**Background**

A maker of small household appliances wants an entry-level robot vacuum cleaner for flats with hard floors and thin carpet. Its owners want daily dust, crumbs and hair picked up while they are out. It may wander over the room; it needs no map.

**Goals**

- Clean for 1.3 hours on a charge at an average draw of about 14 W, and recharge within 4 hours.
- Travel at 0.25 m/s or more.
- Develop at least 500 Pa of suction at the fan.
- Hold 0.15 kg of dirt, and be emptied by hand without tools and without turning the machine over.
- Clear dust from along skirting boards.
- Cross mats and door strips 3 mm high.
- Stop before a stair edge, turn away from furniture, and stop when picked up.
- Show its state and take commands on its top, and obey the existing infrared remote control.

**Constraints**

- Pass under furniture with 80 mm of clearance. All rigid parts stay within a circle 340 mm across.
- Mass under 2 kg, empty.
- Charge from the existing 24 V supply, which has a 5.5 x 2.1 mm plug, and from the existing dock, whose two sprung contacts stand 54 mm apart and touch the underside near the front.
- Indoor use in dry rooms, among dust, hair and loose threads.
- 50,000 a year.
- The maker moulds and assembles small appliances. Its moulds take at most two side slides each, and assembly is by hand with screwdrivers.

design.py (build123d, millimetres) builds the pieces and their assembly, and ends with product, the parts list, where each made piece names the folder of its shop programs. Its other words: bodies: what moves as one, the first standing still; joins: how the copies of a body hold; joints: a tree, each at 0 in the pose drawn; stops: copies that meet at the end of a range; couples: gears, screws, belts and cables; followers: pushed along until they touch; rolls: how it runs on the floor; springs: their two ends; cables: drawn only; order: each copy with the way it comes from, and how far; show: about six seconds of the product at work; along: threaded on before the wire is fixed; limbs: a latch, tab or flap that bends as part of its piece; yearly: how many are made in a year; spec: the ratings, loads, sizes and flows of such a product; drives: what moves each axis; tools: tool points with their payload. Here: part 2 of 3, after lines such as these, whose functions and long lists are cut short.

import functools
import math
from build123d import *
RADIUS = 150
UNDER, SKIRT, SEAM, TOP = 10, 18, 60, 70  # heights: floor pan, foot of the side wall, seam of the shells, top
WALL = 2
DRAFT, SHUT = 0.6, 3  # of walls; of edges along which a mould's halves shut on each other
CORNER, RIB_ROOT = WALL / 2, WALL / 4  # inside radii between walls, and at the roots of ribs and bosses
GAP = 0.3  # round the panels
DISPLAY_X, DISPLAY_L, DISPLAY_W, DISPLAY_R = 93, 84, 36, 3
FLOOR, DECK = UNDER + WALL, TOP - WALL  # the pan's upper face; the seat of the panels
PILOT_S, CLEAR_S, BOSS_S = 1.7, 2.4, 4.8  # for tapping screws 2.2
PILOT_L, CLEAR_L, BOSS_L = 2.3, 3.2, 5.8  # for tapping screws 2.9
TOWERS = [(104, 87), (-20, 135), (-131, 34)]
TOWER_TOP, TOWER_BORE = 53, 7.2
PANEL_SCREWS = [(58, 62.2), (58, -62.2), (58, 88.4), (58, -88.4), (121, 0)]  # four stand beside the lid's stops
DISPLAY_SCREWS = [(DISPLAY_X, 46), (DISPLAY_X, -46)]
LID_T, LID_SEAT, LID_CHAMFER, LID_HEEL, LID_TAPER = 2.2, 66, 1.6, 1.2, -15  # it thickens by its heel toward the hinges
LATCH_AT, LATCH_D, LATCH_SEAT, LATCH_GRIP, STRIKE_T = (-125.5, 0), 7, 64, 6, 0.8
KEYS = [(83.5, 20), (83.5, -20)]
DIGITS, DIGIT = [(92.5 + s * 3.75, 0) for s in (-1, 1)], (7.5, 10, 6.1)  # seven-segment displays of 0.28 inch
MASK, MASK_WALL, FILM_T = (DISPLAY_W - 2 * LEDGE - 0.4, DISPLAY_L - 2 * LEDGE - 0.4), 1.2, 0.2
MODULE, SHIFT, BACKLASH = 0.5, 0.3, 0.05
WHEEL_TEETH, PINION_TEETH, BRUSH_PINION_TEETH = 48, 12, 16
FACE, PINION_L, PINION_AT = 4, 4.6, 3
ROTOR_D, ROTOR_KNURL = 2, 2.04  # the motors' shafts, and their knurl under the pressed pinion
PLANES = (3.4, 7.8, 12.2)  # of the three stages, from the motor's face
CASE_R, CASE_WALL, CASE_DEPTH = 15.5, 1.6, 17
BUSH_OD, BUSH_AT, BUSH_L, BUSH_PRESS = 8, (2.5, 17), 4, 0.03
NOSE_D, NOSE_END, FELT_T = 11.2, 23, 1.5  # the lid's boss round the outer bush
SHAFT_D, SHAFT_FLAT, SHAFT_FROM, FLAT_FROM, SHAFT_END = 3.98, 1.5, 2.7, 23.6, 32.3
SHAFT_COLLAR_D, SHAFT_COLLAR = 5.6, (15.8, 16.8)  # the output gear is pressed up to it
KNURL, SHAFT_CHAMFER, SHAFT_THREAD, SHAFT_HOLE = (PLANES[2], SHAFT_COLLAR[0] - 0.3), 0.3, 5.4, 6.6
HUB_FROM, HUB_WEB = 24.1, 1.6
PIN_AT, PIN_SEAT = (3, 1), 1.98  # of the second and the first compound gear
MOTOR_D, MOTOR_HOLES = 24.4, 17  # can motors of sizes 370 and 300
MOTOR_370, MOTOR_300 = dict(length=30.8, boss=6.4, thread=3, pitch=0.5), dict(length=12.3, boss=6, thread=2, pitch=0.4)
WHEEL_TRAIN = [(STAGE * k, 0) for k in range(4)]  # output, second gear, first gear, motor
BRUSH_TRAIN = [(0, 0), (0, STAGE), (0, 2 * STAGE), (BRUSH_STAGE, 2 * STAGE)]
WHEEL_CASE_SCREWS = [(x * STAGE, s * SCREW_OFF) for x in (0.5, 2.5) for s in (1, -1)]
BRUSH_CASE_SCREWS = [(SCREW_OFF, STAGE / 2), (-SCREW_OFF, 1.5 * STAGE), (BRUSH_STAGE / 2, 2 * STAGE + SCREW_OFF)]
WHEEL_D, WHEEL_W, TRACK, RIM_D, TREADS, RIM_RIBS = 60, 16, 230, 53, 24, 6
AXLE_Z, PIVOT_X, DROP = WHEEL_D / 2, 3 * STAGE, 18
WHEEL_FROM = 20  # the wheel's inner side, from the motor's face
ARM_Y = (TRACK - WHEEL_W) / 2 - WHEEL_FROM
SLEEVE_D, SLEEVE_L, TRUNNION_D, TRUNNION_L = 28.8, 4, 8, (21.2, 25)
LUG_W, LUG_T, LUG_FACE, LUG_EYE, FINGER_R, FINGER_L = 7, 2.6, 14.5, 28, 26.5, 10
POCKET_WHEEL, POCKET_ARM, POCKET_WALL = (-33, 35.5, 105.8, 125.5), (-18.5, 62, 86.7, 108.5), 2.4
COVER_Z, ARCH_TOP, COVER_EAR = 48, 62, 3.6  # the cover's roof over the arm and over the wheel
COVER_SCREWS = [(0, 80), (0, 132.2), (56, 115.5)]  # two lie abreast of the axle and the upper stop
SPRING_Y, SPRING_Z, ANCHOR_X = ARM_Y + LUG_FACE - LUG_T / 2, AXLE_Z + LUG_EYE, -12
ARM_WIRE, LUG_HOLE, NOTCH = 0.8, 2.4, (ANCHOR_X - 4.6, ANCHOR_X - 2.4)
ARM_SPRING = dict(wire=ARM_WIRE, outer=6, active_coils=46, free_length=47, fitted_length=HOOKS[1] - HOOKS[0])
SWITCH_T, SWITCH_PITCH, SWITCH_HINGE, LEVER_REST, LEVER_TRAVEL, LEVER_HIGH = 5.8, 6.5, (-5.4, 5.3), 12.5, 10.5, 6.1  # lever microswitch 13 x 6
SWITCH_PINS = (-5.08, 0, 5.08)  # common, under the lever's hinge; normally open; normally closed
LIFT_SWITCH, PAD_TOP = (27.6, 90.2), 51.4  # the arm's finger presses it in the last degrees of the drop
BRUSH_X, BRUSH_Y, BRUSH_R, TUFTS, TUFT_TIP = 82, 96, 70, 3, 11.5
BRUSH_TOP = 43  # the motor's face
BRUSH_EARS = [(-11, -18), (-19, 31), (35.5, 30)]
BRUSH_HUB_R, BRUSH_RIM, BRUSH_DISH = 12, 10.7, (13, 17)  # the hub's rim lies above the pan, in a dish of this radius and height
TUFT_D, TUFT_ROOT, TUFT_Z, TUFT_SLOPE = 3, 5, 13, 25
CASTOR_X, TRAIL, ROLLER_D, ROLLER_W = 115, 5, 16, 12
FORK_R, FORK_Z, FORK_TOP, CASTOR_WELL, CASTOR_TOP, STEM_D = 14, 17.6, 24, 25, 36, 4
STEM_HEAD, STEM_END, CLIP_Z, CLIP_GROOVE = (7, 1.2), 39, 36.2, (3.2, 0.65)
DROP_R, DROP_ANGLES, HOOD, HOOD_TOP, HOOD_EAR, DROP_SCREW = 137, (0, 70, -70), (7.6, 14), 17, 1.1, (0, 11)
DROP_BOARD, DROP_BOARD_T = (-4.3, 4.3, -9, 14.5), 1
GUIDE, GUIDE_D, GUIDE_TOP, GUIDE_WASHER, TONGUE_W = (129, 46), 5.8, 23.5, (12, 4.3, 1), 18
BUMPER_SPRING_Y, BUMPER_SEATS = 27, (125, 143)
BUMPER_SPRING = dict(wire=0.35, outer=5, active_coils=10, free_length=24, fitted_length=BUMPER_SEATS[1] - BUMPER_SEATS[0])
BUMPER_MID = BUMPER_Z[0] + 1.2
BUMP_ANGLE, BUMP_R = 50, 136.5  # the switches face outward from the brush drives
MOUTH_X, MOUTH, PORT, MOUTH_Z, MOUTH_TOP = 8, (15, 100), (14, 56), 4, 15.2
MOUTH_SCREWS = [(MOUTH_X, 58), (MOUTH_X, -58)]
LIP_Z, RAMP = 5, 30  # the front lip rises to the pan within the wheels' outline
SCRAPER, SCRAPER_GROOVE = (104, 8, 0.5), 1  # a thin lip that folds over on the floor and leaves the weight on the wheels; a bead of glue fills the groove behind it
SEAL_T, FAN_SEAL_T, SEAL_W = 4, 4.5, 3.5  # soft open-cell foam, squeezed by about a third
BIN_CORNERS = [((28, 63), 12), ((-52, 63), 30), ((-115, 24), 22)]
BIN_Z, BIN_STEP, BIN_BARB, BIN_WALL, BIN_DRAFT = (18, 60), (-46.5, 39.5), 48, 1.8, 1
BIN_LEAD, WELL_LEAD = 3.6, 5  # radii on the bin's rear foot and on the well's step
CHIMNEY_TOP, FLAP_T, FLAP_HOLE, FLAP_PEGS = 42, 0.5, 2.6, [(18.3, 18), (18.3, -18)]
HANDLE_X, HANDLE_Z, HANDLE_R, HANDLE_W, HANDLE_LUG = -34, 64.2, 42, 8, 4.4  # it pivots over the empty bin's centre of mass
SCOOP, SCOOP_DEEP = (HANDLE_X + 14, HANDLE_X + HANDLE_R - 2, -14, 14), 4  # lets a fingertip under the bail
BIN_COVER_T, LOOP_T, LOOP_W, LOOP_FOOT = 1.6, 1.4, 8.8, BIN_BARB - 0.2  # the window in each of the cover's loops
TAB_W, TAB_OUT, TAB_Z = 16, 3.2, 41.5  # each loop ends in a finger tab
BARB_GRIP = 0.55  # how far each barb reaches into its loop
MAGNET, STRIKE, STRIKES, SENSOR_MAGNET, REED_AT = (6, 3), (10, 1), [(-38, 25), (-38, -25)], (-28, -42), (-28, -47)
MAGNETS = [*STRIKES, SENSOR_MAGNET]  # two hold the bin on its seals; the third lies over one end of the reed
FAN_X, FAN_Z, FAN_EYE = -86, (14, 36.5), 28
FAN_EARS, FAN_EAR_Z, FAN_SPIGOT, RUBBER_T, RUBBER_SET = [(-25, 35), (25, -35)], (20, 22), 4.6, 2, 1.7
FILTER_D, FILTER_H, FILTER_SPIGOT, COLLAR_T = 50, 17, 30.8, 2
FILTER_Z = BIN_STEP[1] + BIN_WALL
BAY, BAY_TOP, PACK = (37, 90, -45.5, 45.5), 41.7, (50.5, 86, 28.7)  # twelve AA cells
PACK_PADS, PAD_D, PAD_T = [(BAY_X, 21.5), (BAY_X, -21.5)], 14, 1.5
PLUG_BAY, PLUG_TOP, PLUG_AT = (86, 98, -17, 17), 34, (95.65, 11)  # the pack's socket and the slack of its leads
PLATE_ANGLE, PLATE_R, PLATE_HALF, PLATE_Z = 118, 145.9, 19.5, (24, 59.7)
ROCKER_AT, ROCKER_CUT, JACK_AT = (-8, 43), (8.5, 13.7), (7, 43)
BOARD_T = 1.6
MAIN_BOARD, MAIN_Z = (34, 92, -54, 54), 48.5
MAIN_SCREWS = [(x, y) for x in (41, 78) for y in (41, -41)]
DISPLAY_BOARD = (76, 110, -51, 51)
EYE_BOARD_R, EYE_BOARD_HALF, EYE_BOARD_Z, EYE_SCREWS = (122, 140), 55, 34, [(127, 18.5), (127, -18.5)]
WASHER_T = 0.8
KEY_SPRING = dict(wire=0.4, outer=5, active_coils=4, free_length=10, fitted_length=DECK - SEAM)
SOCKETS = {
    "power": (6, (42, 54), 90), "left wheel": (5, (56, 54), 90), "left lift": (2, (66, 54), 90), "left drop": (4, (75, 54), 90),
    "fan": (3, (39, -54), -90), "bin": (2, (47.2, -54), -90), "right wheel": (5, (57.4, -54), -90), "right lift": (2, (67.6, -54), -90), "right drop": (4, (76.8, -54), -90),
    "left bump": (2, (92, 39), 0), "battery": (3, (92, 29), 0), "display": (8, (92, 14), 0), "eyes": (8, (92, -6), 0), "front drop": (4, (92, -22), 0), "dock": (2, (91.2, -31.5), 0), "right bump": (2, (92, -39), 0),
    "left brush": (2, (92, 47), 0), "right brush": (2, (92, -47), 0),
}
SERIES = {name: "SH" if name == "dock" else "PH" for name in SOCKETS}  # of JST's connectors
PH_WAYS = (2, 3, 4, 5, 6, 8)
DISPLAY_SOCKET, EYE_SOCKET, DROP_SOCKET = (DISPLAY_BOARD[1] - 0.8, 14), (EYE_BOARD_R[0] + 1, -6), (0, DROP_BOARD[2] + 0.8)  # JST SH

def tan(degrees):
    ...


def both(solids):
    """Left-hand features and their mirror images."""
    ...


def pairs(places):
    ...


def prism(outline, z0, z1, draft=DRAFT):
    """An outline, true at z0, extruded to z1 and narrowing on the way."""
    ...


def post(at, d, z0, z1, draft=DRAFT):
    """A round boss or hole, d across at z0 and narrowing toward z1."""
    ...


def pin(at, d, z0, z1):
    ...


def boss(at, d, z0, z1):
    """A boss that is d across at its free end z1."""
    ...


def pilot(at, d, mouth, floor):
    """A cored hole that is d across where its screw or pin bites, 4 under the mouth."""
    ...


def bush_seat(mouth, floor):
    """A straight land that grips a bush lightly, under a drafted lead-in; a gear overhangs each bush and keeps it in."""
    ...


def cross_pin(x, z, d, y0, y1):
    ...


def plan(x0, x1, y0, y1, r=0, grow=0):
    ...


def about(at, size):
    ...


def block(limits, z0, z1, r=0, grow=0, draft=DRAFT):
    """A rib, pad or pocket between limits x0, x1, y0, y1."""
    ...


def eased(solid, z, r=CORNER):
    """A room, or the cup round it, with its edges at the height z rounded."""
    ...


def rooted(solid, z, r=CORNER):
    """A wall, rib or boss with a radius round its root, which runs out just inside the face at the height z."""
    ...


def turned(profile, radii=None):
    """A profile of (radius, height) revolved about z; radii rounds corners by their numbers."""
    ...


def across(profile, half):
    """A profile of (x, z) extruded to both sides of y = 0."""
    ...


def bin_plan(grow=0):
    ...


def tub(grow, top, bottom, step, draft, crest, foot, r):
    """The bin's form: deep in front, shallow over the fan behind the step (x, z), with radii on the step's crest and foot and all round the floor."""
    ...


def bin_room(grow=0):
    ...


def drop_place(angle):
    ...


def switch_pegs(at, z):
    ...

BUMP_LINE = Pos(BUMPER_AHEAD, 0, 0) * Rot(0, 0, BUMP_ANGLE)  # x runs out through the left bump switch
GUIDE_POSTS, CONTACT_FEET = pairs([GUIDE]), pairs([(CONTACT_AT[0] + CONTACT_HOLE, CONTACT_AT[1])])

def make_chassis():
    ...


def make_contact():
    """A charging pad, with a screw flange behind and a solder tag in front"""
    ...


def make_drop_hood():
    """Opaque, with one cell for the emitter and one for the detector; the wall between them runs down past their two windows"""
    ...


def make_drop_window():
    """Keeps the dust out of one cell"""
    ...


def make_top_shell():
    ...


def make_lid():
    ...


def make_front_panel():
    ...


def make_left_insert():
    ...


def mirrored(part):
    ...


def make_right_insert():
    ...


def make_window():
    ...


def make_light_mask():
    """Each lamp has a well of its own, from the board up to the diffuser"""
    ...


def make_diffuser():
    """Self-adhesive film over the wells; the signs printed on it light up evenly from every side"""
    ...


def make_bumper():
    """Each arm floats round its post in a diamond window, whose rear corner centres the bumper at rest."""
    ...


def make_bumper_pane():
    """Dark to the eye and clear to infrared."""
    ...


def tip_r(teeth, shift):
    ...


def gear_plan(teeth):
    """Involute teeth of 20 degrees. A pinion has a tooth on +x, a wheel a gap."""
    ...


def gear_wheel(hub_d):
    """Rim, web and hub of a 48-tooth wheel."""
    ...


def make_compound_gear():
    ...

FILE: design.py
def make_output_gear():
    """Pressed on the shaft's knurl, up to its collar"""
    bore, seat = SHAFT_D / 2 - 0.04, SHAFT_COLLAR[0] - PLANES[2]
    with BuildPart() as gear:
        add(gear_wheel(8))
        add(turned([(0, 0), (bore, 0), (bore, seat - 0.3), (bore + 0.3, seat), (SHAFT_COLLAR_D / 2 + 0.1, seat), (SHAFT_COLLAR_D / 2 + 0.1, FACE), (0, FACE)]), mode=Mode.SUBTRACT)
    return gear.part


def motor_pinion(teeth):
    with BuildPart() as pinion:
        extrude(gear_plan(teeth), amount=PINION_L, dir=(0, 0, 1))
        Cylinder(ROTOR_D / 2, 2 * PINION_L, mode=Mode.SUBTRACT)
    return pinion.part


def make_wheel_pinion():
    return motor_pinion(PINION_TEETH)


def make_brush_pinion():
    return motor_pinion(BRUSH_PINION_TEETH)


def make_output_shaft():
    """With a knurl and a collar for its gear, and a square and an M2 hole for the hub"""
    with BuildPart() as shaft:
        add(pin((0, 0), SHAFT_D, SHAFT_FROM, SHAFT_END))
        chamfer(shaft.edges().filter_by(GeomType.CIRCLE), SHAFT_CHAMFER)
        add(pin((0, 0), SHAFT_COLLAR_D, *SHAFT_COLLAR))
        with PolarLocations(0, 4):
            add(block((SHAFT_FLAT, SHAFT_D, -SHAFT_D, SHAFT_D), FLAT_FROM, SHAFT_END, draft=0), mode=Mode.SUBTRACT)
        add([pin((0, 0), 2, SHAFT_END, SHAFT_END - SHAFT_THREAD), pin((0, 0), 1.6, SHAFT_END, SHAFT_END - SHAFT_HOLE)], mode=Mode.SUBTRACT)
    return shaft.part


def legs(train):
    """A train's straight runs."""
    return [(train[0], train[3])] if train[3][1] == 0 else [(train[0], train[2]), (train[2], train[3])]


def case_plan(runs, r):
    """The outline at r round the shafts of these runs."""
    with BuildSketch() as outline:
        for a, b in runs:
            SlotCenterPoint(((a[0] + b[0]) / 2, (a[1] + b[1]) / 2), b, 2 * r)
    return outline.sketch


def case_room(train, grow=0):
    """The room for the gears, with a radius round its floor."""
    return [eased(prism(case_plan([run], CASE_R - CASE_WALL + grow), CASE_DEPTH, WALL - grow), WALL - grow, CASE_WALL / 2 + grow) for run in legs(train)]


def motor_holes(train):
    return [(train[3][0], train[3][1] + s * MOTOR_HOLES / 2) for s in (1, -1)]


def gear_case(train, screws, motor, teeth):
    """A cup with the inner bush's seat and bosses for both gear pins. A sleeve centres the motor's can, whose pinion passes through the floor."""
    with BuildPart() as case:
        add([prism(case_plan([run], CASE_R), CASE_DEPTH, 0) for run in legs(train)])
        add([*[post(at, BOSS_S + 0.2, CASE_DEPTH, 0) for at in screws], rooted(post(train[3], SLEEVE_D, 0.1, -SLEEVE_L), 0, RIB_ROOT)])
        add(eased(post(train[3], MOTOR_D + 0.15, -SLEEVE_L, 0), 0, 0.7), mode=Mode.SUBTRACT)
        add(case_room(train), mode=Mode.SUBTRACT)
        add([boss(at, BOSS_S - 0.4, 1, CASE_DEPTH) for at in screws])
        add(rooted(boss(train[0], NOSE_D, 1, BUSH_AT[0] + BUSH_L), WALL, CASE_WALL / 2))
        add([rooted(boss(train[1], 4.6, 1, PLANES[1] - 0.2), WALL, RIB_ROOT), boss(train[2], 4.6, 1, PLANES[0] - 0.2)])
        add([*bush_seat(CASE_DEPTH, BUSH_AT[0]), *[pin(at, PIN_SEAT, z, PLANES[1]) for at, z in zip(train[1:], PIN_AT)],
             pin(train[3], 2 * tip_r(teeth, SHIFT) + 0.4, 0, WALL), *[pin(at, motor["thread"] + 0.2, 0, WALL) for at in motor_holes(train)],
             *[pilot(at, PILOT_S, CASE_DEPTH, WALL) for at in screws]], mode=Mode.SUBTRACT)
    return case.part


def gear_lid(train, screws):
    """A plate with a lip that laps the case, the outer bush's nose and the pins' other ends."""
    top, ends = CASE_DEPTH + WALL, [z + FACE + PINION_L + 0.2 for z in (PLANES[1], PLANES[0])]
    with BuildPart() as lid:
        with BuildSketch(Plane.XY.offset(CASE_DEPTH)):
            add(case_plan(legs(train), CASE_R))
            with Locations(*screws):
                Circle(BOSS_S / 2 + 0.1)
        extrude(amount=WALL, dir=(0, 0, 1))
        with BuildSketch(Plane.XY.offset(CASE_DEPTH)):
            add(case_plan(legs(train), CASE_R - CASE_WALL - 0.15))
            add(case_plan(legs(train), CASE_R - CASE_WALL - 1.15), mode=Mode.SUBTRACT)
            with Locations(*screws):
                Circle(BOSS_S / 2 + 0.4, mode=Mode.SUBTRACT)
        extrude(amount=1, dir=(0, 0, -1))
        add([boss(train[0], NOSE_D, top, NOSE_END), pin(train[1], 4.6, ends[0], top + 1.2), boss(train[2], 4.6, CASE_DEPTH, ends[1])])
        add([post(at, 3, z, z + 0.5, 45) for at, z in zip(train[1:], ends)], mode=Mode.SUBTRACT)  # lead-ins for the pins
        add([*bush_seat(BUSH_AT[1], BUSH_AT[1] + BUSH_L), post(train[0], SHAFT_D + 0.6, NOSE_END, top),
             *[post(at, 2.05, z + 16.2, PLANES[1], -DRAFT) for at, z in zip(train[1:], PIN_AT)], *[pin(at, CLEAR_S, CASE_DEPTH, top) for at in screws]], mode=Mode.SUBTRACT)
    return lid.part


def make_right_wheel_case():
    """The wheel's arm; +y is up"""
    with BuildPart() as case:
        add(gear_case(WHEEL_TRAIN, WHEEL_CASE_SCREWS, MOTOR_370, PINION_TEETH))
        add(block((PIVOT_X - LUG_W / 2, PIVOT_X + LUG_W / 2, CASE_R - 1.3, LUG_EYE + 3.5), LUG_FACE, LUG_FACE - LUG_T, 0.5))  # spring lug
        add(block((PIVOT_X - LUG_W / 2, PIVOT_X - LUG_W / 2 + 2.4, CASE_R - 1.3, FINGER_R), LUG_FACE, LUG_FACE - FINGER_L, 0.5))  # finger for the lift switch
        add(post((PIVOT_X, LUG_EYE), LUG_HOLE, LUG_FACE - LUG_T, LUG_FACE, 2), mode=Mode.SUBTRACT)
        add(block((-1.5, 1.5, CASE_R - 1.3, COVER_Z - AXLE_Z), CASE_DEPTH, CASE_DEPTH - 10))  # upper stop, right over the axle
    return case.part


def make_left_wheel_case():
    return mirrored(make_right_wheel_case())


def make_wheel_case_lid():
    pivot, top = WHEEL_TRAIN[3], CASE_DEPTH + WALL
    with BuildPart() as lid:
        add(gear_lid(WHEEL_TRAIN, WHEEL_CASE_SCREWS))
        add([post(pivot, TRUNNION_D + 3, top, TRUNNION_L[0]), post(pivot, TRUNNION_D, *TRUNNION_L)])
        add(post(pivot, 4.4, CASE_DEPTH, TRUNNION_L[1] - 1.6), mode=Mode.SUBTRACT)
    return lid.part


def make_left_brush_case():
    """Carries the bump switch on two pegs"""
    with BuildPart() as case:
        add(gear_case(BRUSH_TRAIN, BRUSH_CASE_SCREWS, MOTOR_300, BRUSH_PINION_TEETH))
        add([BRUSHES[0].inverse() * BUMP_LINE * peg for peg in switch_pegs((BUMP_R, 0), BRUSH_TOP)])
    return case.part


def make_right_brush_case():
    return mirrored(make_left_brush_case())


def make_left_brush_lid():
    with BuildPart() as lid:
        add(gear_lid(BRUSH_TRAIN, BRUSH_CASE_SCREWS))
        with BuildSketch(Plane.XY.offset(CASE_DEPTH)):
            for ear in BRUSH_EARS:
                shaft = min(BRUSH_TRAIN, key=lambda at: math.dist(at, ear))
                SlotCenterPoint(tuple(0.85 * e + 0.15 * s for e, s in zip(ear, shaft)), ear, 7)
            with Locations(*BRUSH_EARS):
                Circle(CLEAR_L / 2, mode=Mode.SUBTRACT)
        extrude(amount=WALL, dir=(0, 0, 1))
    return lid.part


def make_right_brush_lid():
    return mirrored(make_left_brush_lid())


def make_felt_washer():
    with BuildPart() as washer:
        with BuildSketch():
            Circle(NOSE_D / 2)
            Circle(2, mode=Mode.SUBTRACT)
        extrude(amount=FELT_T)
    return washer.part


def hub_socket():
    """The room for an output shaft's square and its screw; it tapers to no play at its floor."""
    with BuildPart() as socket:
        with BuildSketch(Plane.XY.offset(HUB_FROM)):
            RectangleRounded(2 * (SHAFT_FLAT + 0.09), 2 * (SHAFT_FLAT + 0.09), 0.3)
        extrude(amount=SHAFT_END - HUB_FROM, taper=DRAFT)
        add([pin((0, 0), 2.2, SHAFT_END, SHAFT_END + HUB_WEB), pin((0, 0), 5, SHAFT_END + HUB_WEB, SHAFT_END + 5)])
    return socket.part


def rim_ribs(mid, play=0):
    """The ribs round the rim that key the tyre; play is in degrees."""
    r, arc = RIM_D / 2, 300 / RIM_RIBS + play
    with BuildPart() as rib:
        with BuildSketch(Plane.XZ):
            Polygon((r - 0.5, mid - 1), (r + 0.7, mid - 1), (r + 0.8, mid), (r + 0.7, mid + 1), (r - 0.5, mid + 1), align=None)
        revolve(axis=Axis.Z, revolution_arc=arc)
    return [Rot(0, 0, 360 / RIM_RIBS * k - arc / 2) * rib.part for k in range(RIM_RIBS)]


def make_wheel_hub():
    """Hollow toward the gear case, whose nose it shrouds"""
    z0, z1, r, mid = WHEEL_FROM, WHEEL_FROM + WHEEL_W, RIM_D / 2, WHEEL_FROM + WHEEL_W / 2
    with BuildPart() as hub:
        add(turned([(0, HUB_FROM), (4, HUB_FROM), (4.1, z1 - WALL), (r - WALL - 0.15, z1 - WALL), (r - WALL, z0), (r - 0.1, z0), (r, mid - 1), (r, mid + 1), (r - 0.1, z1), (0, z1)],
                   {2: CORNER, 3: CORNER}))
        add(rim_ribs(mid))
        with PolarLocations(0, 6):
            add(rooted(block((3.6, r - 1.5, -0.65, 0.65), z1 - 1, HUB_FROM + 0.5), z1 - WALL, RIB_ROOT))
        add(hub_socket(), mode=Mode.SUBTRACT)
    return hub.part


def make_tyre():
    """Staggered tread blocks; pockets take the hub's ribs"""
    r, half = RIM_D / 2 - 0.1, WHEEL_W / 2
    with BuildPart() as tyre:
        add(turned([(r, -half), (WHEEL_D / 2 - 0.6, -half), (WHEEL_D / 2, 0.6 - half), (WHEEL_D / 2, half - 0.6), (WHEEL_D / 2 - 0.6, half), (r, half)]))
        add(rim_ribs(0, 0.5), mode=Mode.SUBTRACT)
        for side, start in ((1, 0), (-1, 180 / TREADS)):
            with PolarLocations(0, TREADS, start):
                add(block((WHEEL_D / 2 - 1.1, WHEEL_D / 2 + 1, -1.4, 1.4), side * half, side * 0.5), mode=Mode.SUBTRACT)
    return tyre.part


def wheel_arch(grow=0):
    """The room over the left wheel."""
    x0, x1, y0, y1 = POCKET_WHEEL
    r = (x1 - x0) / 2 + 0.2
    arch = (cross_pin((x0 + x1) / 2, ARCH_TOP - r, 2 * (r + grow), 0, RADIUS) & block((-RADIUS, RADIUS, y0, y1), AXLE_Z, TOP, grow=grow)).solid()
    return arch.fillet(CORNER + grow, arch.edges().filter_by(GeomType.LINE, reverse=True))


def cover_room(grow=0):
    """What the left wheel cover spans: the arm and the wheel."""
    return [eased(block(POCKET_ARM, AXLE_Z - 1, COVER_Z + grow, 1.3, grow + 0.1), COVER_Z + grow, CORNER + grow), wheel_arch(grow)]


def make_left_wheel_cover():
    """Shuts the wheel's well off from the inside and caps both saddles; it carries the arm's stops, the spring's anchor and the lift switch"""
    top, cut, ear = COVER_Z + WALL, Mode.SUBTRACT, AXLE_Z + COVER_EAR
    slot_end = PIVOT_X - (top - AXLE_Z) * tan(DROP) - LUG_W / 2 / math.cos(math.radians(DROP))
    with BuildPart() as cover:
        add([eased(block(POCKET_ARM, AXLE_Z, top, 1, POCKET_WALL), top, CORNER + WALL), wheel_arch(WALL)])
        for x, y in COVER_SCREWS:  # ears between gussets
            inward = math.copysign(1, SPRING_Y - y)
            add(block(about((x, y + inward), (11.6, 10)), AXLE_Z, ear, 1.5))
            add([block(about((x + s * 4.6, y + 3 * inward), (1.6, 6)), AXLE_Z + 1, ear + 8) for s in (1, -1)])
        add([block((ANCHOR_X - 8.5, ANCHOR_X + 0.1, SPRING_Y - 1.5, SPRING_Y + 1.5), COVER_Z - CORNER, SPRING_Z + 3),  # the anchor and its tie
             block((ANCHOR_X - 8, ANCHOR_X - 6.4, SPRING_Y, POCKET_WHEEL[2]), COVER_Z - CORNER, SPRING_Z - 3.5)])
        add([block((LIFT_SWITCH[0] - 6, slot_end - 0.5, POCKET_ARM[2] - 1.5, SPRING_Y - 3), COVER_Z, PAD_TOP, 1),  # the switch's pad, and a rib over the upper stop
             block((-1.2, 1.2, POCKET_ARM[2] - 1.2, POCKET_WHEEL[2]), COVER_Z, SPRING_Z - 3.7)])
        add(switch_pegs(LIFT_SWITCH, PAD_TOP))
        add(cover_room(), mode=cut)
        add([cross_pin(PIVOT_X, AXLE_Z, SLEEVE_D + 0.4, ARM_Y - 4, ARM_Y), cross_pin(PIVOT_X, AXLE_Z, TRUNNION_D + 0.4, POCKET_ARM[3] - 1, POCKET_ARM[3] + 3.5)], mode=cut)
        add(block((slot_end, PIVOT_X + LUG_W / 2 + 0.6, ARM_Y + LUG_FACE - FINGER_L - 0.5, ARM_Y + LUG_FACE + 0.5), COVER_Z - 1, top, draft=0), mode=cut)
        add(block((*NOTCH, SPRING_Y - 2, SPRING_Y + 2), SPRING_Z + 4, SPRING_Z - 1), mode=cut)  # notch for the spring's hook
        add([pin(at, CLEAR_L, AXLE_Z, ear) for at in COVER_SCREWS], mode=cut)
    return cover.part


def make_right_wheel_cover():
    return mirrored(make_left_wheel_cover())


# ================================================================ Brushes and castor
def tuft_place(k):
    """Tuft k's root on its gearbox; z runs out along the tuft."""
    return Rot(0, 0, 360 / TUFTS * k) * Pos(TUFT_ROOT, 0, BRUSH_TOP - TUFT_Z) * Rot(0, 90 - TUFT_SLOPE, 0)


def make_brush_hub(drilled=True):
    """A smooth bowl from below, which rides over edges; three ribs in it hold the tufts"""
    r, rim, foot = BRUSH_HUB_R, BRUSH_TOP - BRUSH_RIM, SHAFT_END + 2 * HUB_WEB + 0.2
    crown = BRUSH_TOP - TUFT_Z - TUFT_D
    with BuildPart() as hub:
        add(turned([(0, HUB_FROM), (3.9, HUB_FROM), (4, foot - 1.5), (r - 4.5, foot - 1.5), (r - 1.3, rim - 1), (r, rim - 1), (r, rim), (r - 4, foot), (0, foot)]))
        profile = [(2, crown), (TUFT_ROOT, crown), (r - 0.5, crown + (r - TUFT_ROOT) * tan(TUFT_SLOPE)), (r - 0.4, rim - 0.6), (r - 4.6, foot - 0.6), (2, foot - 0.6)]
        with PolarLocations(0, TUFTS):
            add(across(profile, r) & block((0, 2 * r, -2.6, 2.6), foot, crown - 1))
        add(hub_socket(), mode=Mode.SUBTRACT)
        if drilled:
            add([tuft_place(k) * pin((0, 0), TUFT_D, 0, r) for k in range(TUFTS)], mode=Mode.SUBTRACT)
    return hub.part


def make_tuft():
    """A bundle of nylon bristles that fans out flat, as the floor bends it: free, it is straight and its tip hangs 15 below the floor."""
    bound = (BRUSH_HUB_R + 0.5 - TUFT_ROOT) / math.cos(math.radians(TUFT_SLOPE))
    r0, _, z0 = spot(tuft_place(0), 0, 0, bound)
    rise, sections = BRUSH_TOP - z0 - TUFT_D / 2, []
    for s in (0, 0.2, 0.4, 0.6, 0.8, 1):
        thick, wide = TUFT_D + s * (1.4 - TUFT_D), TUFT_D + s * (TUFT_TIP - TUFT_D)
        at = Pos(r0 + s * (BRUSH_R - r0), 0, BRUSH_TOP - thick / 2 - rise * (1 - s) ** 3) * Rot(0, 90 - TUFT_SLOPE * (1 - s) ** 2, 0)
        with BuildSketch(Plane(tuft_place(0).inverse() * at)) as section:
            RectangleRounded(thick, wide, 1.4 - 0.9 * s)
        sections.append(section.sketch)
    with BuildPart() as tuft:
        loft(sections)
        add(pin((0, 0), TUFT_D - 0.04, 0, bound))
    return tuft.part


def make_castor_fork():
    """Its cheeks are runners that lift the roller onto a carpet's edge"""
    axle = ROLLER_D / 2
    with BuildPart() as fork:
        add([pin((0, 0), 2 * FORK_R, FORK_Z, FORK_Z + WALL), boss((0, 0), 8, FORK_Z + 1, FORK_TOP)])
        with BuildSketch(Plane.XZ) as cheek:
            Polygon((-TRAIL - 3, axle - 4), (-TRAIL + 3, axle - 4), (10.2, UNDER + 0.5), (10.5, FORK_Z), (-TRAIL - 5, FORK_Z), align=None)
            fillet(cheek.vertices().group_by(Axis.Y)[0], 2.5)
        sides = extrude(amount=FORK_R, both=True, mode=Mode.PRIVATE)
        add(both(sides & block((-FORK_R, FORK_R, ROLLER_W / 2 + 0.2, ROLLER_W / 2 + 3), FORK_Z, 0)))
        add([pin((0, 0), STEM_D - 0.08, FORK_Z, FORK_TOP), cross_pin(-TRAIL, axle, 1.94, -FORK_R, FORK_R)], mode=Mode.SUBTRACT)
    return fork.part


def make_castor_roller():
    """A barrel, cored from both ends"""
    r, half = ROLLER_D / 2, ROLLER_W / 2
    with BuildPart() as roller:
        with BuildSketch(Plane.XZ):
            with BuildLine():
                ThreePointArc((r - 1.2, -half), (r, 0), (r - 1.2, half))
                Polyline((r - 1.2, half), (1.1, half), (1.1, -half), (r - 1.2, -half))
            make_face()
        revolve(axis=Axis.Z)
        add([turned([(2.7, s * half), (r - 2.5, s * half), (r - 2.6, s), (2.8, s)]) for s in (1, -1)], mode=Mode.SUBTRACT)
    return roller.part


def make_castor_stem():
    """Knurled under its head, grooved for an E-clip DIN 6799 3.2"""
    r, head, neck, over = STEM_D / 2, FORK_Z - STEM_HEAD[1], CLIP_GROOVE[0] / 2, CLIP_Z + CLIP_GROOVE[1]
    with BuildPart() as stem:
        add(turned([(0, head), (STEM_HEAD[0] / 2, head), (STEM_HEAD[0] / 2, FORK_Z), (r, FORK_Z), (r, CLIP_Z), (neck, CLIP_Z), (neck, over), (r, over),
                    (r, STEM_END - 0.3), (r - 0.3, STEM_END), (0, STEM_END)], {1: 0.3}))
    return stem.part

# ================================================================ Air path
def funnel(grow=0):
    """The passage from the floor to the bin's port."""
    with BuildPart() as passage:
        for size, z in ((MOUTH, UNDER - WALL), (PORT, MOUTH_TOP - 2.5)):
            with BuildSketch(Plane.XY.offset(z + grow)):
                add(plan(*about((MOUTH_X, 0), size), 2, grow))
        loft(ruled=True)
        add([block(about((MOUTH_X, 0), MOUTH), UNDER - WALL + grow, MOUTH_Z - 1, 2, grow, -DRAFT), block(about((MOUTH_X, 0), PORT), MOUTH_TOP - 2.5, MOUTH_TOP, 2, grow, 0)])
    return passage.part


def make_mouth():
    """Its front is a ramp; the scraper stands in a groove behind it"""
    rear, front, half = MOUTH_X - MOUTH[0] / 2, MOUTH_X + MOUTH[0] / 2, MOUTH[1] / 2 + WALL
    under, toe, groove = UNDER - WALL, front + (UNDER - LIP_Z) / tan(RAMP), rear - WALL - SCRAPER_GROOVE
    with BuildPart() as mouth:
        for size, z, grow in ((MOUTH, UNDER, SEAL_W + 0.4), (PORT, MOUTH_TOP, SEAL_W)):
            with BuildSketch(Plane.XY.offset(z)):
                add(plan(*about((MOUTH_X, 0), size), 2, grow))
        loft(ruled=True)
        add([block((rear - 9.5, toe - 1, -63, 63), under, UNDER, 6, draft=0), block((rear - WALL, toe - 1, -half, half), under, MOUTH_Z, 1),
             block((groove - 1.8, groove, -half, half), under, MOUTH_Z)])
        add(across([(front - WALL / tan(RAMP), LIP_Z - WALL), (toe, LIP_Z - WALL), (toe, UNDER)], RADIUS), mode=Mode.SUBTRACT)
        add([funnel(), *[pin(at, CLEAR_S, under, UNDER) for at in MOUTH_SCREWS]], mode=Mode.SUBTRACT)
    return mouth.part


def make_scraper():
    with BuildPart() as scraper:
        with BuildSketch():
            RectangleRounded(*SCRAPER[:2], 1)
        extrude(amount=SCRAPER[2])
    return scraper.part


def make_mouth_seal():
    with BuildPart() as seal:
        with BuildSketch():
            RectangleRounded(PORT[0] + 2 * SEAL_W, PORT[1] + 2 * SEAL_W, 2 + SEAL_W)
            RectangleRounded(*PORT, 2, mode=Mode.SUBTRACT)
        extrude(amount=SEAL_T)
    return seal.part


def ring(outer, inner, high):
    with BuildPart() as part:
        with BuildSketch():
            Circle(outer / 2)
            if inner:
                Circle(inner / 2, mode=Mode.SUBTRACT)
        extrude(amount=high)
    return part.part


def make_fan_seal():
    return ring(FAN_EYE + 4 * SEAL_W, FAN_EYE, FAN_SEAL_T)


def make_fan_washer():
    return ring(9, FAN_SPIGOT, RUBBER_T)


def make_battery_pad():
    return ring(PAD_D, 0, PAD_T)


def chimney(grow=0):
    return block(about((MOUTH_X, 0), PORT), BIN_Z[0], CHIMNEY_TOP, 2, grow)


def flap_peg(at):
    """The flap buttons over its head."""
    neck = FLAP_HOLE / 2 + 0.05
    return Pos(*at, CHIMNEY_TOP) * turned([(0, 0), (neck, 0), (neck, FLAP_T + 0.1), (neck + 0.22, FLAP_T + 0.3), (neck + 0.22, FLAP_T + 0.7), (neck - 0.3, FLAP_T + 1.7), (0, FLAP_T + 1.7)])


def loop_y(z):
    """The inner face of the cover's left loop, which leans away from the bin."""
    return BIN_CORNERS[0][0][1] + 0.1 + (BIN_Z[1] + BIN_COVER_T - z) * tan(SHUT)


def make_bin():
    floor, cut, side, barb = BIN_Z[0] + BIN_WALL, Mode.SUBTRACT, BIN_CORNERS[0][0][1], loop_y(LOOP_FOOT) + BARB_GRIP
    with BuildPart() as dust_bin:
        add([tub(0, BIN_BARB, BIN_Z[0], BIN_STEP, BIN_DRAFT, BIN_WALL / 2, BIN_LEAD, 1.5 * BIN_WALL), prism(bin_plan(), BIN_BARB, BIN_Z[1])])
        add(bin_room(), mode=cut)
        add([rooted(chimney(BIN_WALL), floor, BIN_WALL / 2), *[boss(at, 4, floor - 0.5, CHIMNEY_TOP) for at in FLAP_PEGS], *[flap_peg(at) for at in FLAP_PEGS],
             pin((FAN_X, 0), FILTER_SPIGOT, FILTER_Z, FILTER_Z + COLLAR_T), *[pin(at, MAGNET[0] + 3, floor, BIN_Z[0] + MAGNET[1] + 1.4) for at in MAGNETS]])
        add([chimney(), post((FAN_X, 0), FAN_EYE, BIN_STEP[1], FILTER_Z + COLLAR_T), *[pin(at, MAGNET[0] + 0.15, BIN_Z[0], BIN_Z[0] + MAGNET[1]) for at in MAGNETS]], mode=cut)
        with BuildSketch(Plane.YZ.offset(HANDLE_X)):  # barbs for the cover's loops
            Polygon((side - 0.5, BIN_BARB), (barb, BIN_BARB), (barb, BIN_BARB + 0.6), (side - 0.5, BIN_BARB + 5.5), align=None)
            mirror(about=Plane.YZ)
        extrude(amount=LOOP_W / 2 - 0.4, both=True)
    return dust_bin.part


def loop_face(out=0):
    """The inner face of the cover's left loop as (y, z), from the top to the tip of its finger tab, or a layer further out."""
    top, knee = BIN_Z[1] + BIN_COVER_T, TAB_Z + 3.5 + 0.4 * out
    return [(loop_y(top) + out, top), (loop_y(knee) + out, knee), (BIN_CORNERS[0][0][1] + TAB_OUT + 0.75 * out, TAB_Z + 0.7 * out)]


def along_loop(profile, half):
    """A profile of (y, z) extruded to both sides of the handle's pivot."""
    return Pos(HANDLE_X, 0, 0) * Rot(0, 0, 90) * across(profile, half)


def scoop(grow=0):
    top = BIN_Z[1] + BIN_COVER_T
    return eased(block(SCOOP, top, top - SCOOP_DEEP - grow, 6, 1.1 * grow, 25), top - SCOOP_DEEP - grow, BIN_COVER_T / 2 + grow)


def make_bin_cover():
    z0, z1, side, cut = BIN_Z[1], BIN_Z[1] + BIN_COVER_T, BIN_CORNERS[0][0][1], Mode.SUBTRACT
    with BuildPart() as cover:
        add(prism(bin_plan(), z0, z1, 0))
        add(prism(bin_plan(-BIN_WALL), z0, z0 - 2.5, 0))  # lip; the suction draws the cover tight on the rim
        add(eased(prism(bin_plan(-BIN_WALL - 1.2), z0 - 2.5, z0, 0), z0, BIN_COVER_T / 2), mode=cut)
        add(Pos(FAN_X, 0, FILTER_Z + FILTER_H + GAP) * ring(FILTER_D - 8, FILTER_D - 10.4, z0 - FILTER_Z - FILTER_H - GAP))  # keeps the filter on its spigot
        add(rooted(scoop(BIN_COVER_T), z0, BIN_COVER_T / 2))
        add(scoop(), mode=cut)
        leg = along_loop(loop_face() + loop_face(LOOP_T)[::-1], TAB_W) & block(about((HANDLE_X, side), (TAB_W, TAB_W)), TAB_Z - 1, z1)
        add(both([leg, block(about((HANDLE_X, side - 0.25), (TAB_W - 0.8, 1.5)), z0, z1, draft=0)]))  # catch loops with finger tabs
        add(both(block((HANDLE_X - LOOP_W / 2, HANDLE_X + LOOP_W / 2, side - 0.1, side + TAB_OUT), z1, LOOP_FOOT)), mode=cut)
        add(both(block((HANDLE_X - 3.5, HANDLE_X + 3.5, HANDLE_R + GAP, HANDLE_R + GAP + HANDLE_LUG), z1, HANDLE_Z + 2.5, 0.5)))
        add(both(cross_pin(HANDLE_X, HANDLE_Z, PILOT_S, HANDLE_R, HANDLE_R + HANDLE_LUG + 1)), mode=cut)
    return cover.part


def make_handle():
    """A folding bail about its two screws; its heels stop it upright"""
    rise = HANDLE_Z - BIN_Z[1] - BIN_COVER_T
    with BuildPart() as handle:
        with BuildSketch():
            Circle(HANDLE_R)
            Circle(HANDLE_R - HANDLE_W, mode=Mode.SUBTRACT)
            add(plan(-RADIUS, 1.5, -RADIUS, RADIUS), mode=Mode.SUBTRACT)
        extrude(amount=-rise)
        with BuildSketch(Plane.XZ.offset(-HANDLE_R)) as knuckle:
            add(plan(-rise, rise + 1, -rise, 2.4))
            fillet(knuckle.vertices().group_by(Axis.X)[0].sort_by(Axis.Y)[0], rise - 0.05)
        extrude(amount=HANDLE_W + 0.4)
        add(cross_pin(0, 0, CLEAR_S, HANDLE_R - HANDLE_W - 1, HANDLE_R), mode=Mode.SUBTRACT)
        mirror(about=Plane.XZ)
    return handle.part


def make_flap():
    """Lifts in the air stream and keeps the dirt in when the fan stops"""
    with BuildPart() as flap:
        with BuildSketch():
            add(plan(MOUTH_X - PORT[0] / 2 - 2, FLAP_PEGS[0][0] + 4.7, -PORT[1] / 2 - 2, PORT[1] / 2 + 2, 2))
            with Locations(*FLAP_PEGS):
                Circle(FLAP_HOLE / 2, mode=Mode.SUBTRACT)
        extrude(amount=FLAP_T)
    return flap.part


# ================================================================ Springs and bare boards
def coil(spring):
    return ring(spring["outer"], spring["outer"] - 2 * spring["wire"], spring["fitted_length"])


def make_arm_spring():
    return coil(ARM_SPRING)


def make_bumper_spring():
    return coil(BUMPER_SPRING)


def make_key_spring():
    return coil(KEY_SPRING)


def board(outline, holes, d, thickness=BOARD_T):
    with BuildPart() as laminate:
        with BuildSketch():
            add(outline)
            with Locations(*holes):
                Circle(d / 2, mode=Mode.SUBTRACT)
        extrude(amount=thickness, dir=(0, 0, 1))
    return laminate.part


def make_main_board():
    return board(plan(*MAIN_BOARD, 2), MAIN_SCREWS, CLEAR_S)


def make_display_board():
    return board(plan(*DISPLAY_BOARD, 2), DISPLAY_SCREWS, CLEAR_S)


def make_drop_board():
    return board(plan(*DROP_BOARD, 1), [DROP_SCREW], CLEAR_S, DROP_BOARD_T)


def make_eye_board():
    with BuildSketch() as arc:
        Circle(EYE_BOARD_R[1])
        Circle(EYE_BOARD_R[0], mode=Mode.SUBTRACT)
        add(plan(0, RADIUS, -EYE_BOARD_HALF, EYE_BOARD_HALF), mode=Mode.INTERSECT)
    return board(arc.sketch, EYE_SCREWS, CLEAR_L)


# ================================================================ Bought parts
def pan_screw(d, length, head_d, head_h, point):
    """Cross-recessed; the head bears on z = 0."""
    r = d / 2
    with BuildPart() as screw:
        add(turned([(0, -length), (0.2 * r if point else 0.75 * r, -length), (r, (0.8 if point else 0.12) * d - length), (r, 0), (head_d / 2, 0), (head_d / 2, 0.55 * head_h), (0.33 * head_d, head_h), (0, head_h)]))
        with Locations((0, 0, head_h)):
            Box(0.5 * head_d, 0.2 * d, head_h, mode=Mode.SUBTRACT)
            Box(0.2 * d, 0.5 * head_d, head_h, mode=Mode.SUBTRACT)
    return screw.part


def make_tapping_screw(d, length):
    return pan_screw(d, length, round(1.9 * d, 1), 0.83 * d, True)


def make_m2_screw(length):
    return pan_screw(2, length, 4, 1.6, False)


def make_m3_screw(length):
    return pan_screw(3, length, 5.6, 2.4, False)


def make_dowel(length):
    with BuildPart() as dowel:
        add(pin((0, 0), 2, 0, length))
        chamfer(dowel.edges().filter_by(GeomType.CIRCLE), 0.2)
    return dowel.part


def make_castor_axle():
    """Knurled at the end that goes in last."""
    with BuildPart() as axle:
        add([make_dowel(18), pin((0, 0), 2.04, 15.5, 17.7)])
    return axle.part


def make_bush():
    with BuildPart() as bush:
        add(ring(BUSH_OD, 4.02, BUSH_L))
        chamfer(bush.edges().filter_by(GeomType.CIRCLE), 0.2)
    return bush.part


def make_e_clip():
    with BuildPart() as clip:
        with BuildSketch():
            Circle(3.5)
            Circle(1.6, mode=Mode.SUBTRACT)
            Polygon((0, -1.3), (4, -1.8), (4, 1.8), (0, 1.3), align=None, mode=Mode.SUBTRACT)
        extrude(amount=0.6)
    return clip.part


def make_motor(size, encoder):
    """A can motor with its face on z = 0; the wheels' carry a Hall board and its socket on the tail."""
    length = size["length"]
    with BuildPart() as motor:
        add(pin((0, 0), MOTOR_D, -length, 0))
        fillet(motor.edges().filter_by(GeomType.CIRCLE), 0.8)
        add(Pos(0, 0, 2.5 - length) * ring(MOTOR_D + 1, MOTOR_D - 0.4, 0.3), mode=Mode.SUBTRACT)  # joint of can and end cap
        add(pin((0, 0), size["boss"], 0, 1.2))
        if encoder:
            add([pin((0, 0), MOTOR_D - 1, -length, -length - 1.2), block((7, 11, -4.5, 4.5), -length, -length - 5.5, draft=0), block((-9.5, -7, -2, 2), -length, -length - 4, draft=0)])
        else:
            add(both(block((-1, 1, 8.3, 8.7), -length, -length - 2.5, draft=0)))
        add([pin((0, 0), 2.06, -length - 2, 2), *[pin((0, s * MOTOR_HOLES / 2), size["thread"], 0, -3) for s in (1, -1)]], mode=Mode.SUBTRACT)
    return motor.part


def make_rotor(size, encoder):
    length = size["length"]
    with BuildPart() as rotor:
        add(pin((0, 0), ROTOR_D, -length - 4 * encoder, PLANES[0] + PINION_L))
        chamfer(rotor.edges().sort_by(Axis.Z)[-1], 0.3)
        add(pin((0, 0), ROTOR_KNURL, PINION_AT, PINION_AT + FACE))
        if encoder:
            add(pin((0, 0), 12, -length - 1.8, -length - 4.5))  # magnet disc
    return rotor.part


def scroll_plan(inset):
    with BuildSketch() as outline:
        spiral = [(30 + 8 * k / 6 - inset, math.radians(-90 + 45 * k)) for k in range(7)]
        points = [(r * math.cos(a), r * math.sin(a)) for r, a in spiral]
        with BuildLine():
            Spline(*points)
            Polyline(points[-1], (points[-1][0], -42 - inset), (-16 - inset, -42 - inset), (-16 - inset, -25 + inset), points[0])
        make_face()
    return outline.sketch


def make_fan_case():
    """Scroll, stator and driver of a brushless blower; it draws from above through a grille and blows to the right."""
    with BuildPart() as fan:
        add(prism(scroll_plan(0), *FAN_Z, 0))
        with BuildSketch(Plane.XY.offset(FAN_EAR_Z[0])):
            for ear in FAN_EARS:
                SlotCenterPoint((0.85 * ear[0], 0.85 * ear[1]), ear, 10)
            with Locations(*FAN_EARS):
                Circle(FAN_SPIGOT / 2 + GAP, mode=Mode.SUBTRACT)
        extrude(amount=FAN_EAR_Z[1] - FAN_EAR_Z[0], dir=(0, 0, 1))
        add([prism(scroll_plan(1.5), FAN_Z[0] + 1.5, FAN_Z[1] - 1.5, 0), pin((0, 0), FAN_EYE, FAN_Z[1] - 2, FAN_Z[1])], mode=Mode.SUBTRACT)
        with GridLocations(FAN_EYE / 4, 0, 3, 1):
            add(block(about((0, 0), (1.2, FAN_EYE + 2)), FAN_Z[1] - 1.5, FAN_Z[1], draft=0))
        add([pin((0, 0), 20, FAN_Z[0] + 1, FAN_Z[0] + 8), block((-4, 4, -35, -29.5), FAN_Z[0], FAN_Z[0] + 5, draft=0)])
        add(pin((0, 0), 3.06, FAN_Z[0] + 1, FAN_Z[0] + 8), mode=Mode.SUBTRACT)
    return fan.part


def make_impeller():
    deck = FAN_Z[0] + 8.2
    with BuildPart() as impeller:
        add(turned([(0, FAN_Z[0] + 1.2), (1.5, FAN_Z[0] + 1.2), (1.5, deck), (10.4, deck), (10.4, FAN_Z[0] + 2.5), (11.8, FAN_Z[0] + 2.5), (11.8, deck), (26, deck), (26, deck + 1.2), (6, deck + 1.2), (2, deck + 5), (0, deck + 5)]))
        with BuildSketch(Plane.XY.offset(deck + 1)):
            with PolarLocations(18.5, 9):
                Rectangle(16, 1, rotation=-45)
        extrude(amount=FAN_Z[1] - deck - 3.2)
    return impeller.part


def make_filter():
    with BuildPart() as cartridge:
        add(pin((0, 0), FILTER_D - 0.8, FILTER_H - 1.5, FILTER_H))
        with BuildSketch(Plane.XY.offset(COLLAR_T)):
            with PolarLocations(FILTER_D / 2 - 4.5, 36):
                Rectangle(8, 1)
        extrude(amount=FILTER_H - COLLAR_T)
    return cartridge.part


def make_filter_collar():
    """The cartridge's rubber foot, which stretches over the bin's spigot."""
    return ring(FILTER_D, FILTER_SPIGOT - 0.6, COLLAR_T)


def make_mesh():
    with BuildPart() as sleeve:
        add(ring(FILTER_D + 1.4, FILTER_D - 0.4, FILTER_H))
        with PolarLocations(0, 12):
            add(block((FILTER_D / 2 - 2, FILTER_D / 2 + 2, -5, 5), 2, FILTER_H - 2, draft=0), mode=Mode.SUBTRACT)
    return sleeve.part


def make_battery():
    """Two layers of six AA cells in a shrunk sleeve."""
    cell = PACK[2] / 2
    with BuildPart() as pack:
        with BuildSketch(Plane.YZ):
            with Locations((0, cell)):
                with GridLocations((PACK[1] - cell) / 5, cell, 6, 2):
                    Circle(cell / 2 - 0.05)
                RectangleRounded(PACK[1] - 3, PACK[2] - 3, 6)
        extrude(amount=PACK[0] / 2, both=True)
    return pack.part


def make_switch_case():
    """Lies on its side, with two holes, three pins at -y and the lever at +y."""
    with BuildPart() as case:
        add(block((-6.4, 6.4, -1.5, 5), -SWITCH_T / 2, SWITCH_T / 2, 0.4, draft=0))
        add([block((x - 0.25, x + 0.25, -5, -1), -0.6, 0.6, draft=0) for x in SWITCH_PINS])
        add([pin(SWITCH_HINGE, 1.3, -1.7, 1.7), *[pin((s * SWITCH_PITCH / 2, 0), 2, -SWITCH_T, SWITCH_T) for s in (1, -1)]], mode=Mode.SUBTRACT)
    return case.part


def make_switch_lever():
    """Along x from its rolled end."""
    with BuildPart() as lever:
        Cylinder(0.6, 3.2)
        add(block((0, 10.8, -0.15, 0.15), -1.6, 1.6, draft=0))
    return lever.part


def make_rocker_housing():
    """Rocker switch 15 x 10.5; its rim seats on z = 0."""
    with BuildPart() as housing:
        add([block(about((0, 0), (10.5, 15)), 0, 1.5, 1, draft=0), block(about((0, 0), (8.2, 13.2)), -10.5, 0, draft=0), *[block(about((0, y), (2.8, 0.8)), -16.5, -10, draft=0) for y in (0, 5)]])
        with BuildSketch(Plane.YZ):  # snap wedges
            Polygon((6.5, -WALL), (6.5, -7), (7.3, -WALL), align=None)
            mirror(about=Plane.YZ)
        extrude(amount=1.9, both=True)
        add(block(about((0, 0), (6.8, 11.2)), -4, 2, draft=0), mode=Mode.SUBTRACT)
        with Locations((0, 0, 0.75)):
            Cylinder(0.65, 7.7, rotation=(0, 90, 0), mode=Mode.SUBTRACT)
    return housing.part


def make_rocker():
    with BuildPart() as rocker:
        with BuildSketch(Plane.YZ):
            Circle(5.4)
            Polygon((0, 1.05), (-5.4, 2.1), (-5.4, -2), (5.4, -2), (5.4, 2.1), align=None, mode=Mode.INTERSECT)
        extrude(amount=3.25, both=True)
        Cylinder(0.6, 7.6, rotation=(0, 90, 0))
    return rocker.part


def make_jack():
    """Panel socket 5.5 x 2.1 with an M8 x 1 thread."""
    with BuildPart() as jack:
        add(turned([(0, -13), (3.25, -13), (3.25, -8), (4, -8), (4, 0), (5, 0), (5, 2), (2.85, 2), (2.85, -7), (1.05, -7), (1.05, 1), (0, 1)]))
    return jack.part


def make_jack_nut():
    with BuildPart() as nut:
        with BuildSketch():
            RegularPolygon(6.5, 6, major_radius=False, rotation=30)
            Circle(4, mode=Mode.SUBTRACT)
        extrude(amount=4)
    return nut.part


def make_latch_barrel():
    with BuildPart() as barrel:
        add(turned([(0, -20), (LATCH_D / 2 - 0.5, -20), (LATCH_D / 2, -19.5), (LATCH_D / 2, 0), (4.2, 0), (4.2, 0.6), (2.3, 0.6), (2.3, -18), (0, -18)]))
        with BuildSketch(Plane.YZ):  # snap wedges
            Polygon((LATCH_D / 2 - 0.3, -LATCH_GRIP), (LATCH_D / 2 - 0.3, -LATCH_GRIP - 5), (LATCH_D / 2 + 0.45, -LATCH_GRIP), align=None)
            mirror(about=Plane.YZ)
        extrude(amount=0.8, both=True)
    return barrel.part


def make_latch_plunger():
    with BuildPart() as plunger:
        add(pin((0, 0), 4.4, -14, TOP - LID_T - STRIKE_T - LATCH_SEAT))
        chamfer(plunger.edges().sort_by(Axis.Z)[-1], 0.4)
    return plunger.part


def make_reed_switch():
    with BuildPart() as reed:
        add(block(about((0, 0), (5, 16)), 0, 3.4, 0.8, draft=0))
    return reed.part


def make_digit():
    """A seven-segment display, with a diffused light guide for each segment."""
    with BuildPart() as digit:
        add(block(about((0, 0), (DIGIT[0] - 0.1, DIGIT[1])), 0, DIGIT[2], draft=0))
        with BuildSketch(Plane.XY.offset(DIGIT[2])):
            with GridLocations(0, 3.2, 1, 3):
                SlotOverall(3, 0.7)
            with GridLocations(3.6, 3.2, 2, 2):
                SlotOverall(2.6, 0.7, rotation=90)
        extrude(amount=-0.1, mode=Mode.SUBTRACT)
    return digit.part


def make_socket(ways, pitch=2):
    """A side-entry JST header, PH or SH, with its keyed plug pushed home; the mouth faces +x."""
    deep, high, wide = (7.6, 4.8, 2 * ways + 1.9) if pitch == 2 else (4.3, 2.9, ways + 2)
    with BuildPart() as socket:
        add([block((-deep, 0, -wide / 2, wide / 2), 0, high, draft=0), block((0, pitch, 0.5 - wide / 2, wide / 2 - 0.5), 0.4, high - 0.4, draft=0)])
        add(block((-deep / 2, 0, -0.5, 0.5), high - 0.4, high, draft=0), mode=Mode.SUBTRACT)  # the key's slot
        with Locations((pitch, 0, high / 2)):
            with GridLocations(0, pitch, 1, ways):
                Box(pitch / 2, 0.6 * pitch, 0.7 * pitch, mode=Mode.SUBTRACT)
    return socket.part


# ================================================================ Places
def frame(at, x_dir=(1, 0, 0), z_dir=(0, 0, 1)):
    return Plane(at, x_dir, z_dir).location


def spot(place, *at):
    return tuple(round(v, 3) for v in (place * Pos(*at)).position)


def way(place, *to):
    return tuple(round(b - a, 3) for a, b in zip(spot(place, 0, 0, 0), spot(place, *to)))


def sided(s, *points):
    return [(x, s * y, z) for x, y, z in points]


SIDES = (1, -1)
FLIP, UP, DOWN, AHEAD, LEFT = Rot(180, 0, 0), (0, 0, 1), (0, 0, -1), (1, 0, 0), (0, 1, 0)
ARMS = [frame((0, s * ARM_Y, AXLE_Z), z_dir=(0, s, 0)) for s in SIDES]
BRUSHES = [frame((BRUSH_X, s * BRUSH_Y, BRUSH_TOP), z_dir=DOWN) for s in SIDES]
GEARBOXES = [(place, WHEEL_TRAIN, WHEEL_CASE_SCREWS) for place in ARMS]
GEARBOXES += [(place, [(x, s * y) for x, y in BRUSH_TRAIN], [(x, s * y) for x, y in BRUSH_CASE_SCREWS]) for place, s in zip(BRUSHES, SIDES)]
MOTORS = [place * Pos(*train[3]) for place, train, _ in GEARBOXES]
SWITCHES = [frame((LIFT_SWITCH[0], s * LIFT_SWITCH[1], PAD_TOP + SWITCH_T / 2), (0, s, 0), (0, 0, -s)) for s in SIDES]
SWITCHES += [frame(sided(s, spot(BUMP_LINE, BUMP_R, 0, BRUSH_TOP + SWITCH_T / 2))[0], sided(s, way(BUMP_LINE, 0, -1, 0))[0], (0, 0, s)) for s in SIDES]
DROPS = [drop_place(a) for a in DROP_ANGLES]
PLATE = Rot(0, 0, PLATE_ANGLE) * Plane.YZ.offset(PLATE_R).location
ROCKER = PLATE * Pos(*ROCKER_AT, 0.75) * Rot(-11, 0, 0)
PLUGS = {name: Pos(*at, MAIN_Z + BOARD_T) * Rot(0, 0, facing) for name, (_, at, facing) in SOCKETS.items()}
DROP_PLUGS = [place * Pos(*DROP_SOCKET, HOOD_TOP + DROP_BOARD_T) * Rot(0, 0, -90) for place in DROPS]
FLAT_PLUGS = [Pos(*DISPLAY_SOCKET, SEAM - BOARD_T) * FLIP, Pos(*EYE_SOCKET, EYE_BOARD_Z + BOARD_T) * Rot(0, 0, 180)]
PACK_PLUG = frame((PLUG_AT[0] + 2.4, PLUG_AT[1], PLUG_TOP - 7.6), DOWN, (-1, 0, 0))
SCRAPER_AT = Pos(MOUTH_X - MOUTH[0] / 2 - WALL, 0, UNDER - WALL - SCRAPER[1] / 2) * frame((0, 0, 0), (0, -1, 0), (-1, 0, 0))


def plugs(ways):
    return [place for name, place in PLUGS.items() if (SERIES[name], SOCKETS[name][0]) == ("PH", ways)]


if __name__ == "__main__":
    screw_s, long_screw, screw_l = make_tapping_screw(2.2, 6.5), make_tapping_screw(2.2, 9.5), make_tapping_screw(2.9, 9.5)
    motor_screw, wheel_motor_screw, hub_screw, gear_pin = make_m2_screw(4), make_m3_screw(4), make_m2_screw(5), make_dowel(16)
    compound_gear, output_gear, shaft, felt = make_compound_gear(), make_output_gear(), make_output_shaft(), make_felt_washer()
    wheel_pinion, brush_pinion, case_lid, hub, tyre = make_wheel_pinion(), make_brush_pinion(), make_wheel_case_lid(), make_wheel_hub(), make_tyre()
    wheel_motor, wheel_rotor, brush_motor, brush_rotor = make_motor(MOTOR_370, True), make_rotor(MOTOR_370, True), make_motor(MOTOR_300, False), make_rotor(MOTOR_300, False)
    bush, brush_hub, tuft, digit, drop_window, guide_washer = make_bush(), make_brush_hub(), make_tuft(), make_digit(), make_drop_window(), ring(*GUIDE_WASHER)
    switch, lever, hood, drop_board, contact = make_switch_case(), make_switch_lever(), make_drop_hood(), make_drop_board(), make_contact()
    arm_spring, bumper_spring, key_spring, fan_washer, battery_pad = make_arm_spring(), make_bumper_spring(), make_key_spring(), make_fan_washer(), make_battery_pad()
    washer, magnet, strike = ring(9, 3.2, WASHER_T), ring(MAGNET[0], 0, MAGNET[1]), ring(STRIKE[0], 0, STRIKE[1])
    socket = {ways: make_socket(ways) for ways in PH_WAYS}
    drop_socket, flat_socket = make_socket(4, 1), make_socket(8, 1)

    assembly = Compound(children=[
        Location() * make_chassis(),  # Chassis-1
        Location() * make_top_shell(),  # Top shell-1
        *[Pos(*at, TOWER_TOP - WALL) * FLIP * screw_l for at in pairs(TOWERS)],  # Shell screw
        Location() * make_lid(),  # Lid-1
        Pos(*LATCH_AT, LATCH_SEAT) * make_latch_barrel(),  # Latch barrel-1
        Pos(*LATCH_AT, LATCH_SEAT) * make_latch_plunger(),  # Latch plunger-1
        Pos(*LATCH_AT, TOP - LID_T - STRIKE_T) * ring(8, 0, STRIKE_T),  # Latch strike-1
        Location() * make_front_panel(),  # Front panel-1
        *[Pos(*at, SEAM) * FLIP * screw_s for at in PANEL_SCREWS],  # Panel screw
        Location() * make_left_insert(),  # Left insert-1
        Location() * make_right_insert(),  # Right insert-1
        Pos(DISPLAY_X, 0, DECK) * make_window(),  # Display window-1
        Location() * make_light_mask(),  # Light mask-1
        Pos(0, 0, DECK - FILM_T) * make_diffuser(),  # Diffuser-1
        *[Pos(*at, SEAM) * digit for at in DIGITS],  # Digit display
        Pos(0, 0, SEAM - BOARD_T) * make_display_board(),  # Display board-1
        *[Pos(*at, SEAM) * key_spring for at in KEYS],  # Key spring
        *[Pos(*at, SEAM - BOARD_T) * FLIP * long_screw for at in DISPLAY_SCREWS],  # Display screw
        Location() * make_bumper(),  # Bumper-1
        Location() * make_bumper_pane(),  # Bumper pane-1
        *[frame((BUMPER_SEATS[0], s * BUMPER_SPRING_Y, BUMPER_MID), LEFT, AHEAD) * bumper_spring for s in SIDES],  # Bumper spring
        *[Pos(*at, GUIDE_TOP) * guide_washer for at in GUIDE_POSTS],  # Bumper washer
        *[Pos(*at, GUIDE_TOP + GUIDE_WASHER[2]) * screw_l for at in GUIDE_POSTS],  # Bumper screw
        *[place * switch for place in SWITCHES],  # Microswitch
        *[place * Pos(*SWITCH_HINGE) * Rot(0, 0, LEVER_REST) * lever for place in SWITCHES],  # Switch lever
        ARMS[0] * make_left_wheel_case(),  # Left wheel case-1
        ARMS[1] * make_right_wheel_case(),  # Right wheel case-1
        *[place * case_lid for place in ARMS],  # Wheel case lid
        BRUSHES[0] * make_left_brush_case(),  # Left brush case-1
        BRUSHES[1] * make_right_brush_case(),  # Right brush case-1
        BRUSHES[0] * make_left_brush_lid(),  # Left brush lid-1
        BRUSHES[1] * make_right_brush_lid(),  # Right brush lid-1
        *[place * wheel_motor for place in MOTORS[:2]],  # Wheel motor
        *[place * wheel_rotor for place in MOTORS[:2]],  # Wheel rotor
        *[place * brush_motor for place in MOTORS[2:]],  # Brush motor
        *[place * brush_rotor for place in MOTORS[2:]],  # Brush rotor
        *[place * Pos(0, s * MOTOR_HOLES / 2, WALL) * wheel_motor_screw for place in MOTORS[:2] for s in SIDES],  # Wheel motor screw
        *[place * Pos(0, s * MOTOR_HOLES / 2, WALL) * motor_screw for place in MOTORS[2:] for s in SIDES],  # Motor screw
        *[place * Pos(0, 0, PINION_AT) * wheel_pinion for place in MOTORS[:2]],  # Wheel pinion
        *[place * Pos(0, 0, PINION_AT) * brush_pinion for place in MOTORS[2:]],  # Brush pinion
        *[place * Pos(*train[2 - k], PIN_AT[1 - k]) * gear_pin for place, train, _ in GEARBOXES for k in (0, 1)],  # Gear pin
        *[place * Pos(*train[2 - k], PLANES[k]) * compound_gear for place, train, _ in GEARBOXES for k in (0, 1)],  # Compound gear
        *[place * Pos(0, 0, PLANES[2]) * output_gear for place in ARMS + BRUSHES],  # Output gear
        *[place * shaft for place in ARMS + BRUSHES],  # Output shaft
        *[place * Pos(0, 0, z) * bush for place in ARMS + BRUSHES for z in BUSH_AT],  # Bush
        *[place * Pos(*at, CASE_DEPTH + WALL) * screw_s for place, _, screws in GEARBOXES for at in screws],  # Case screw
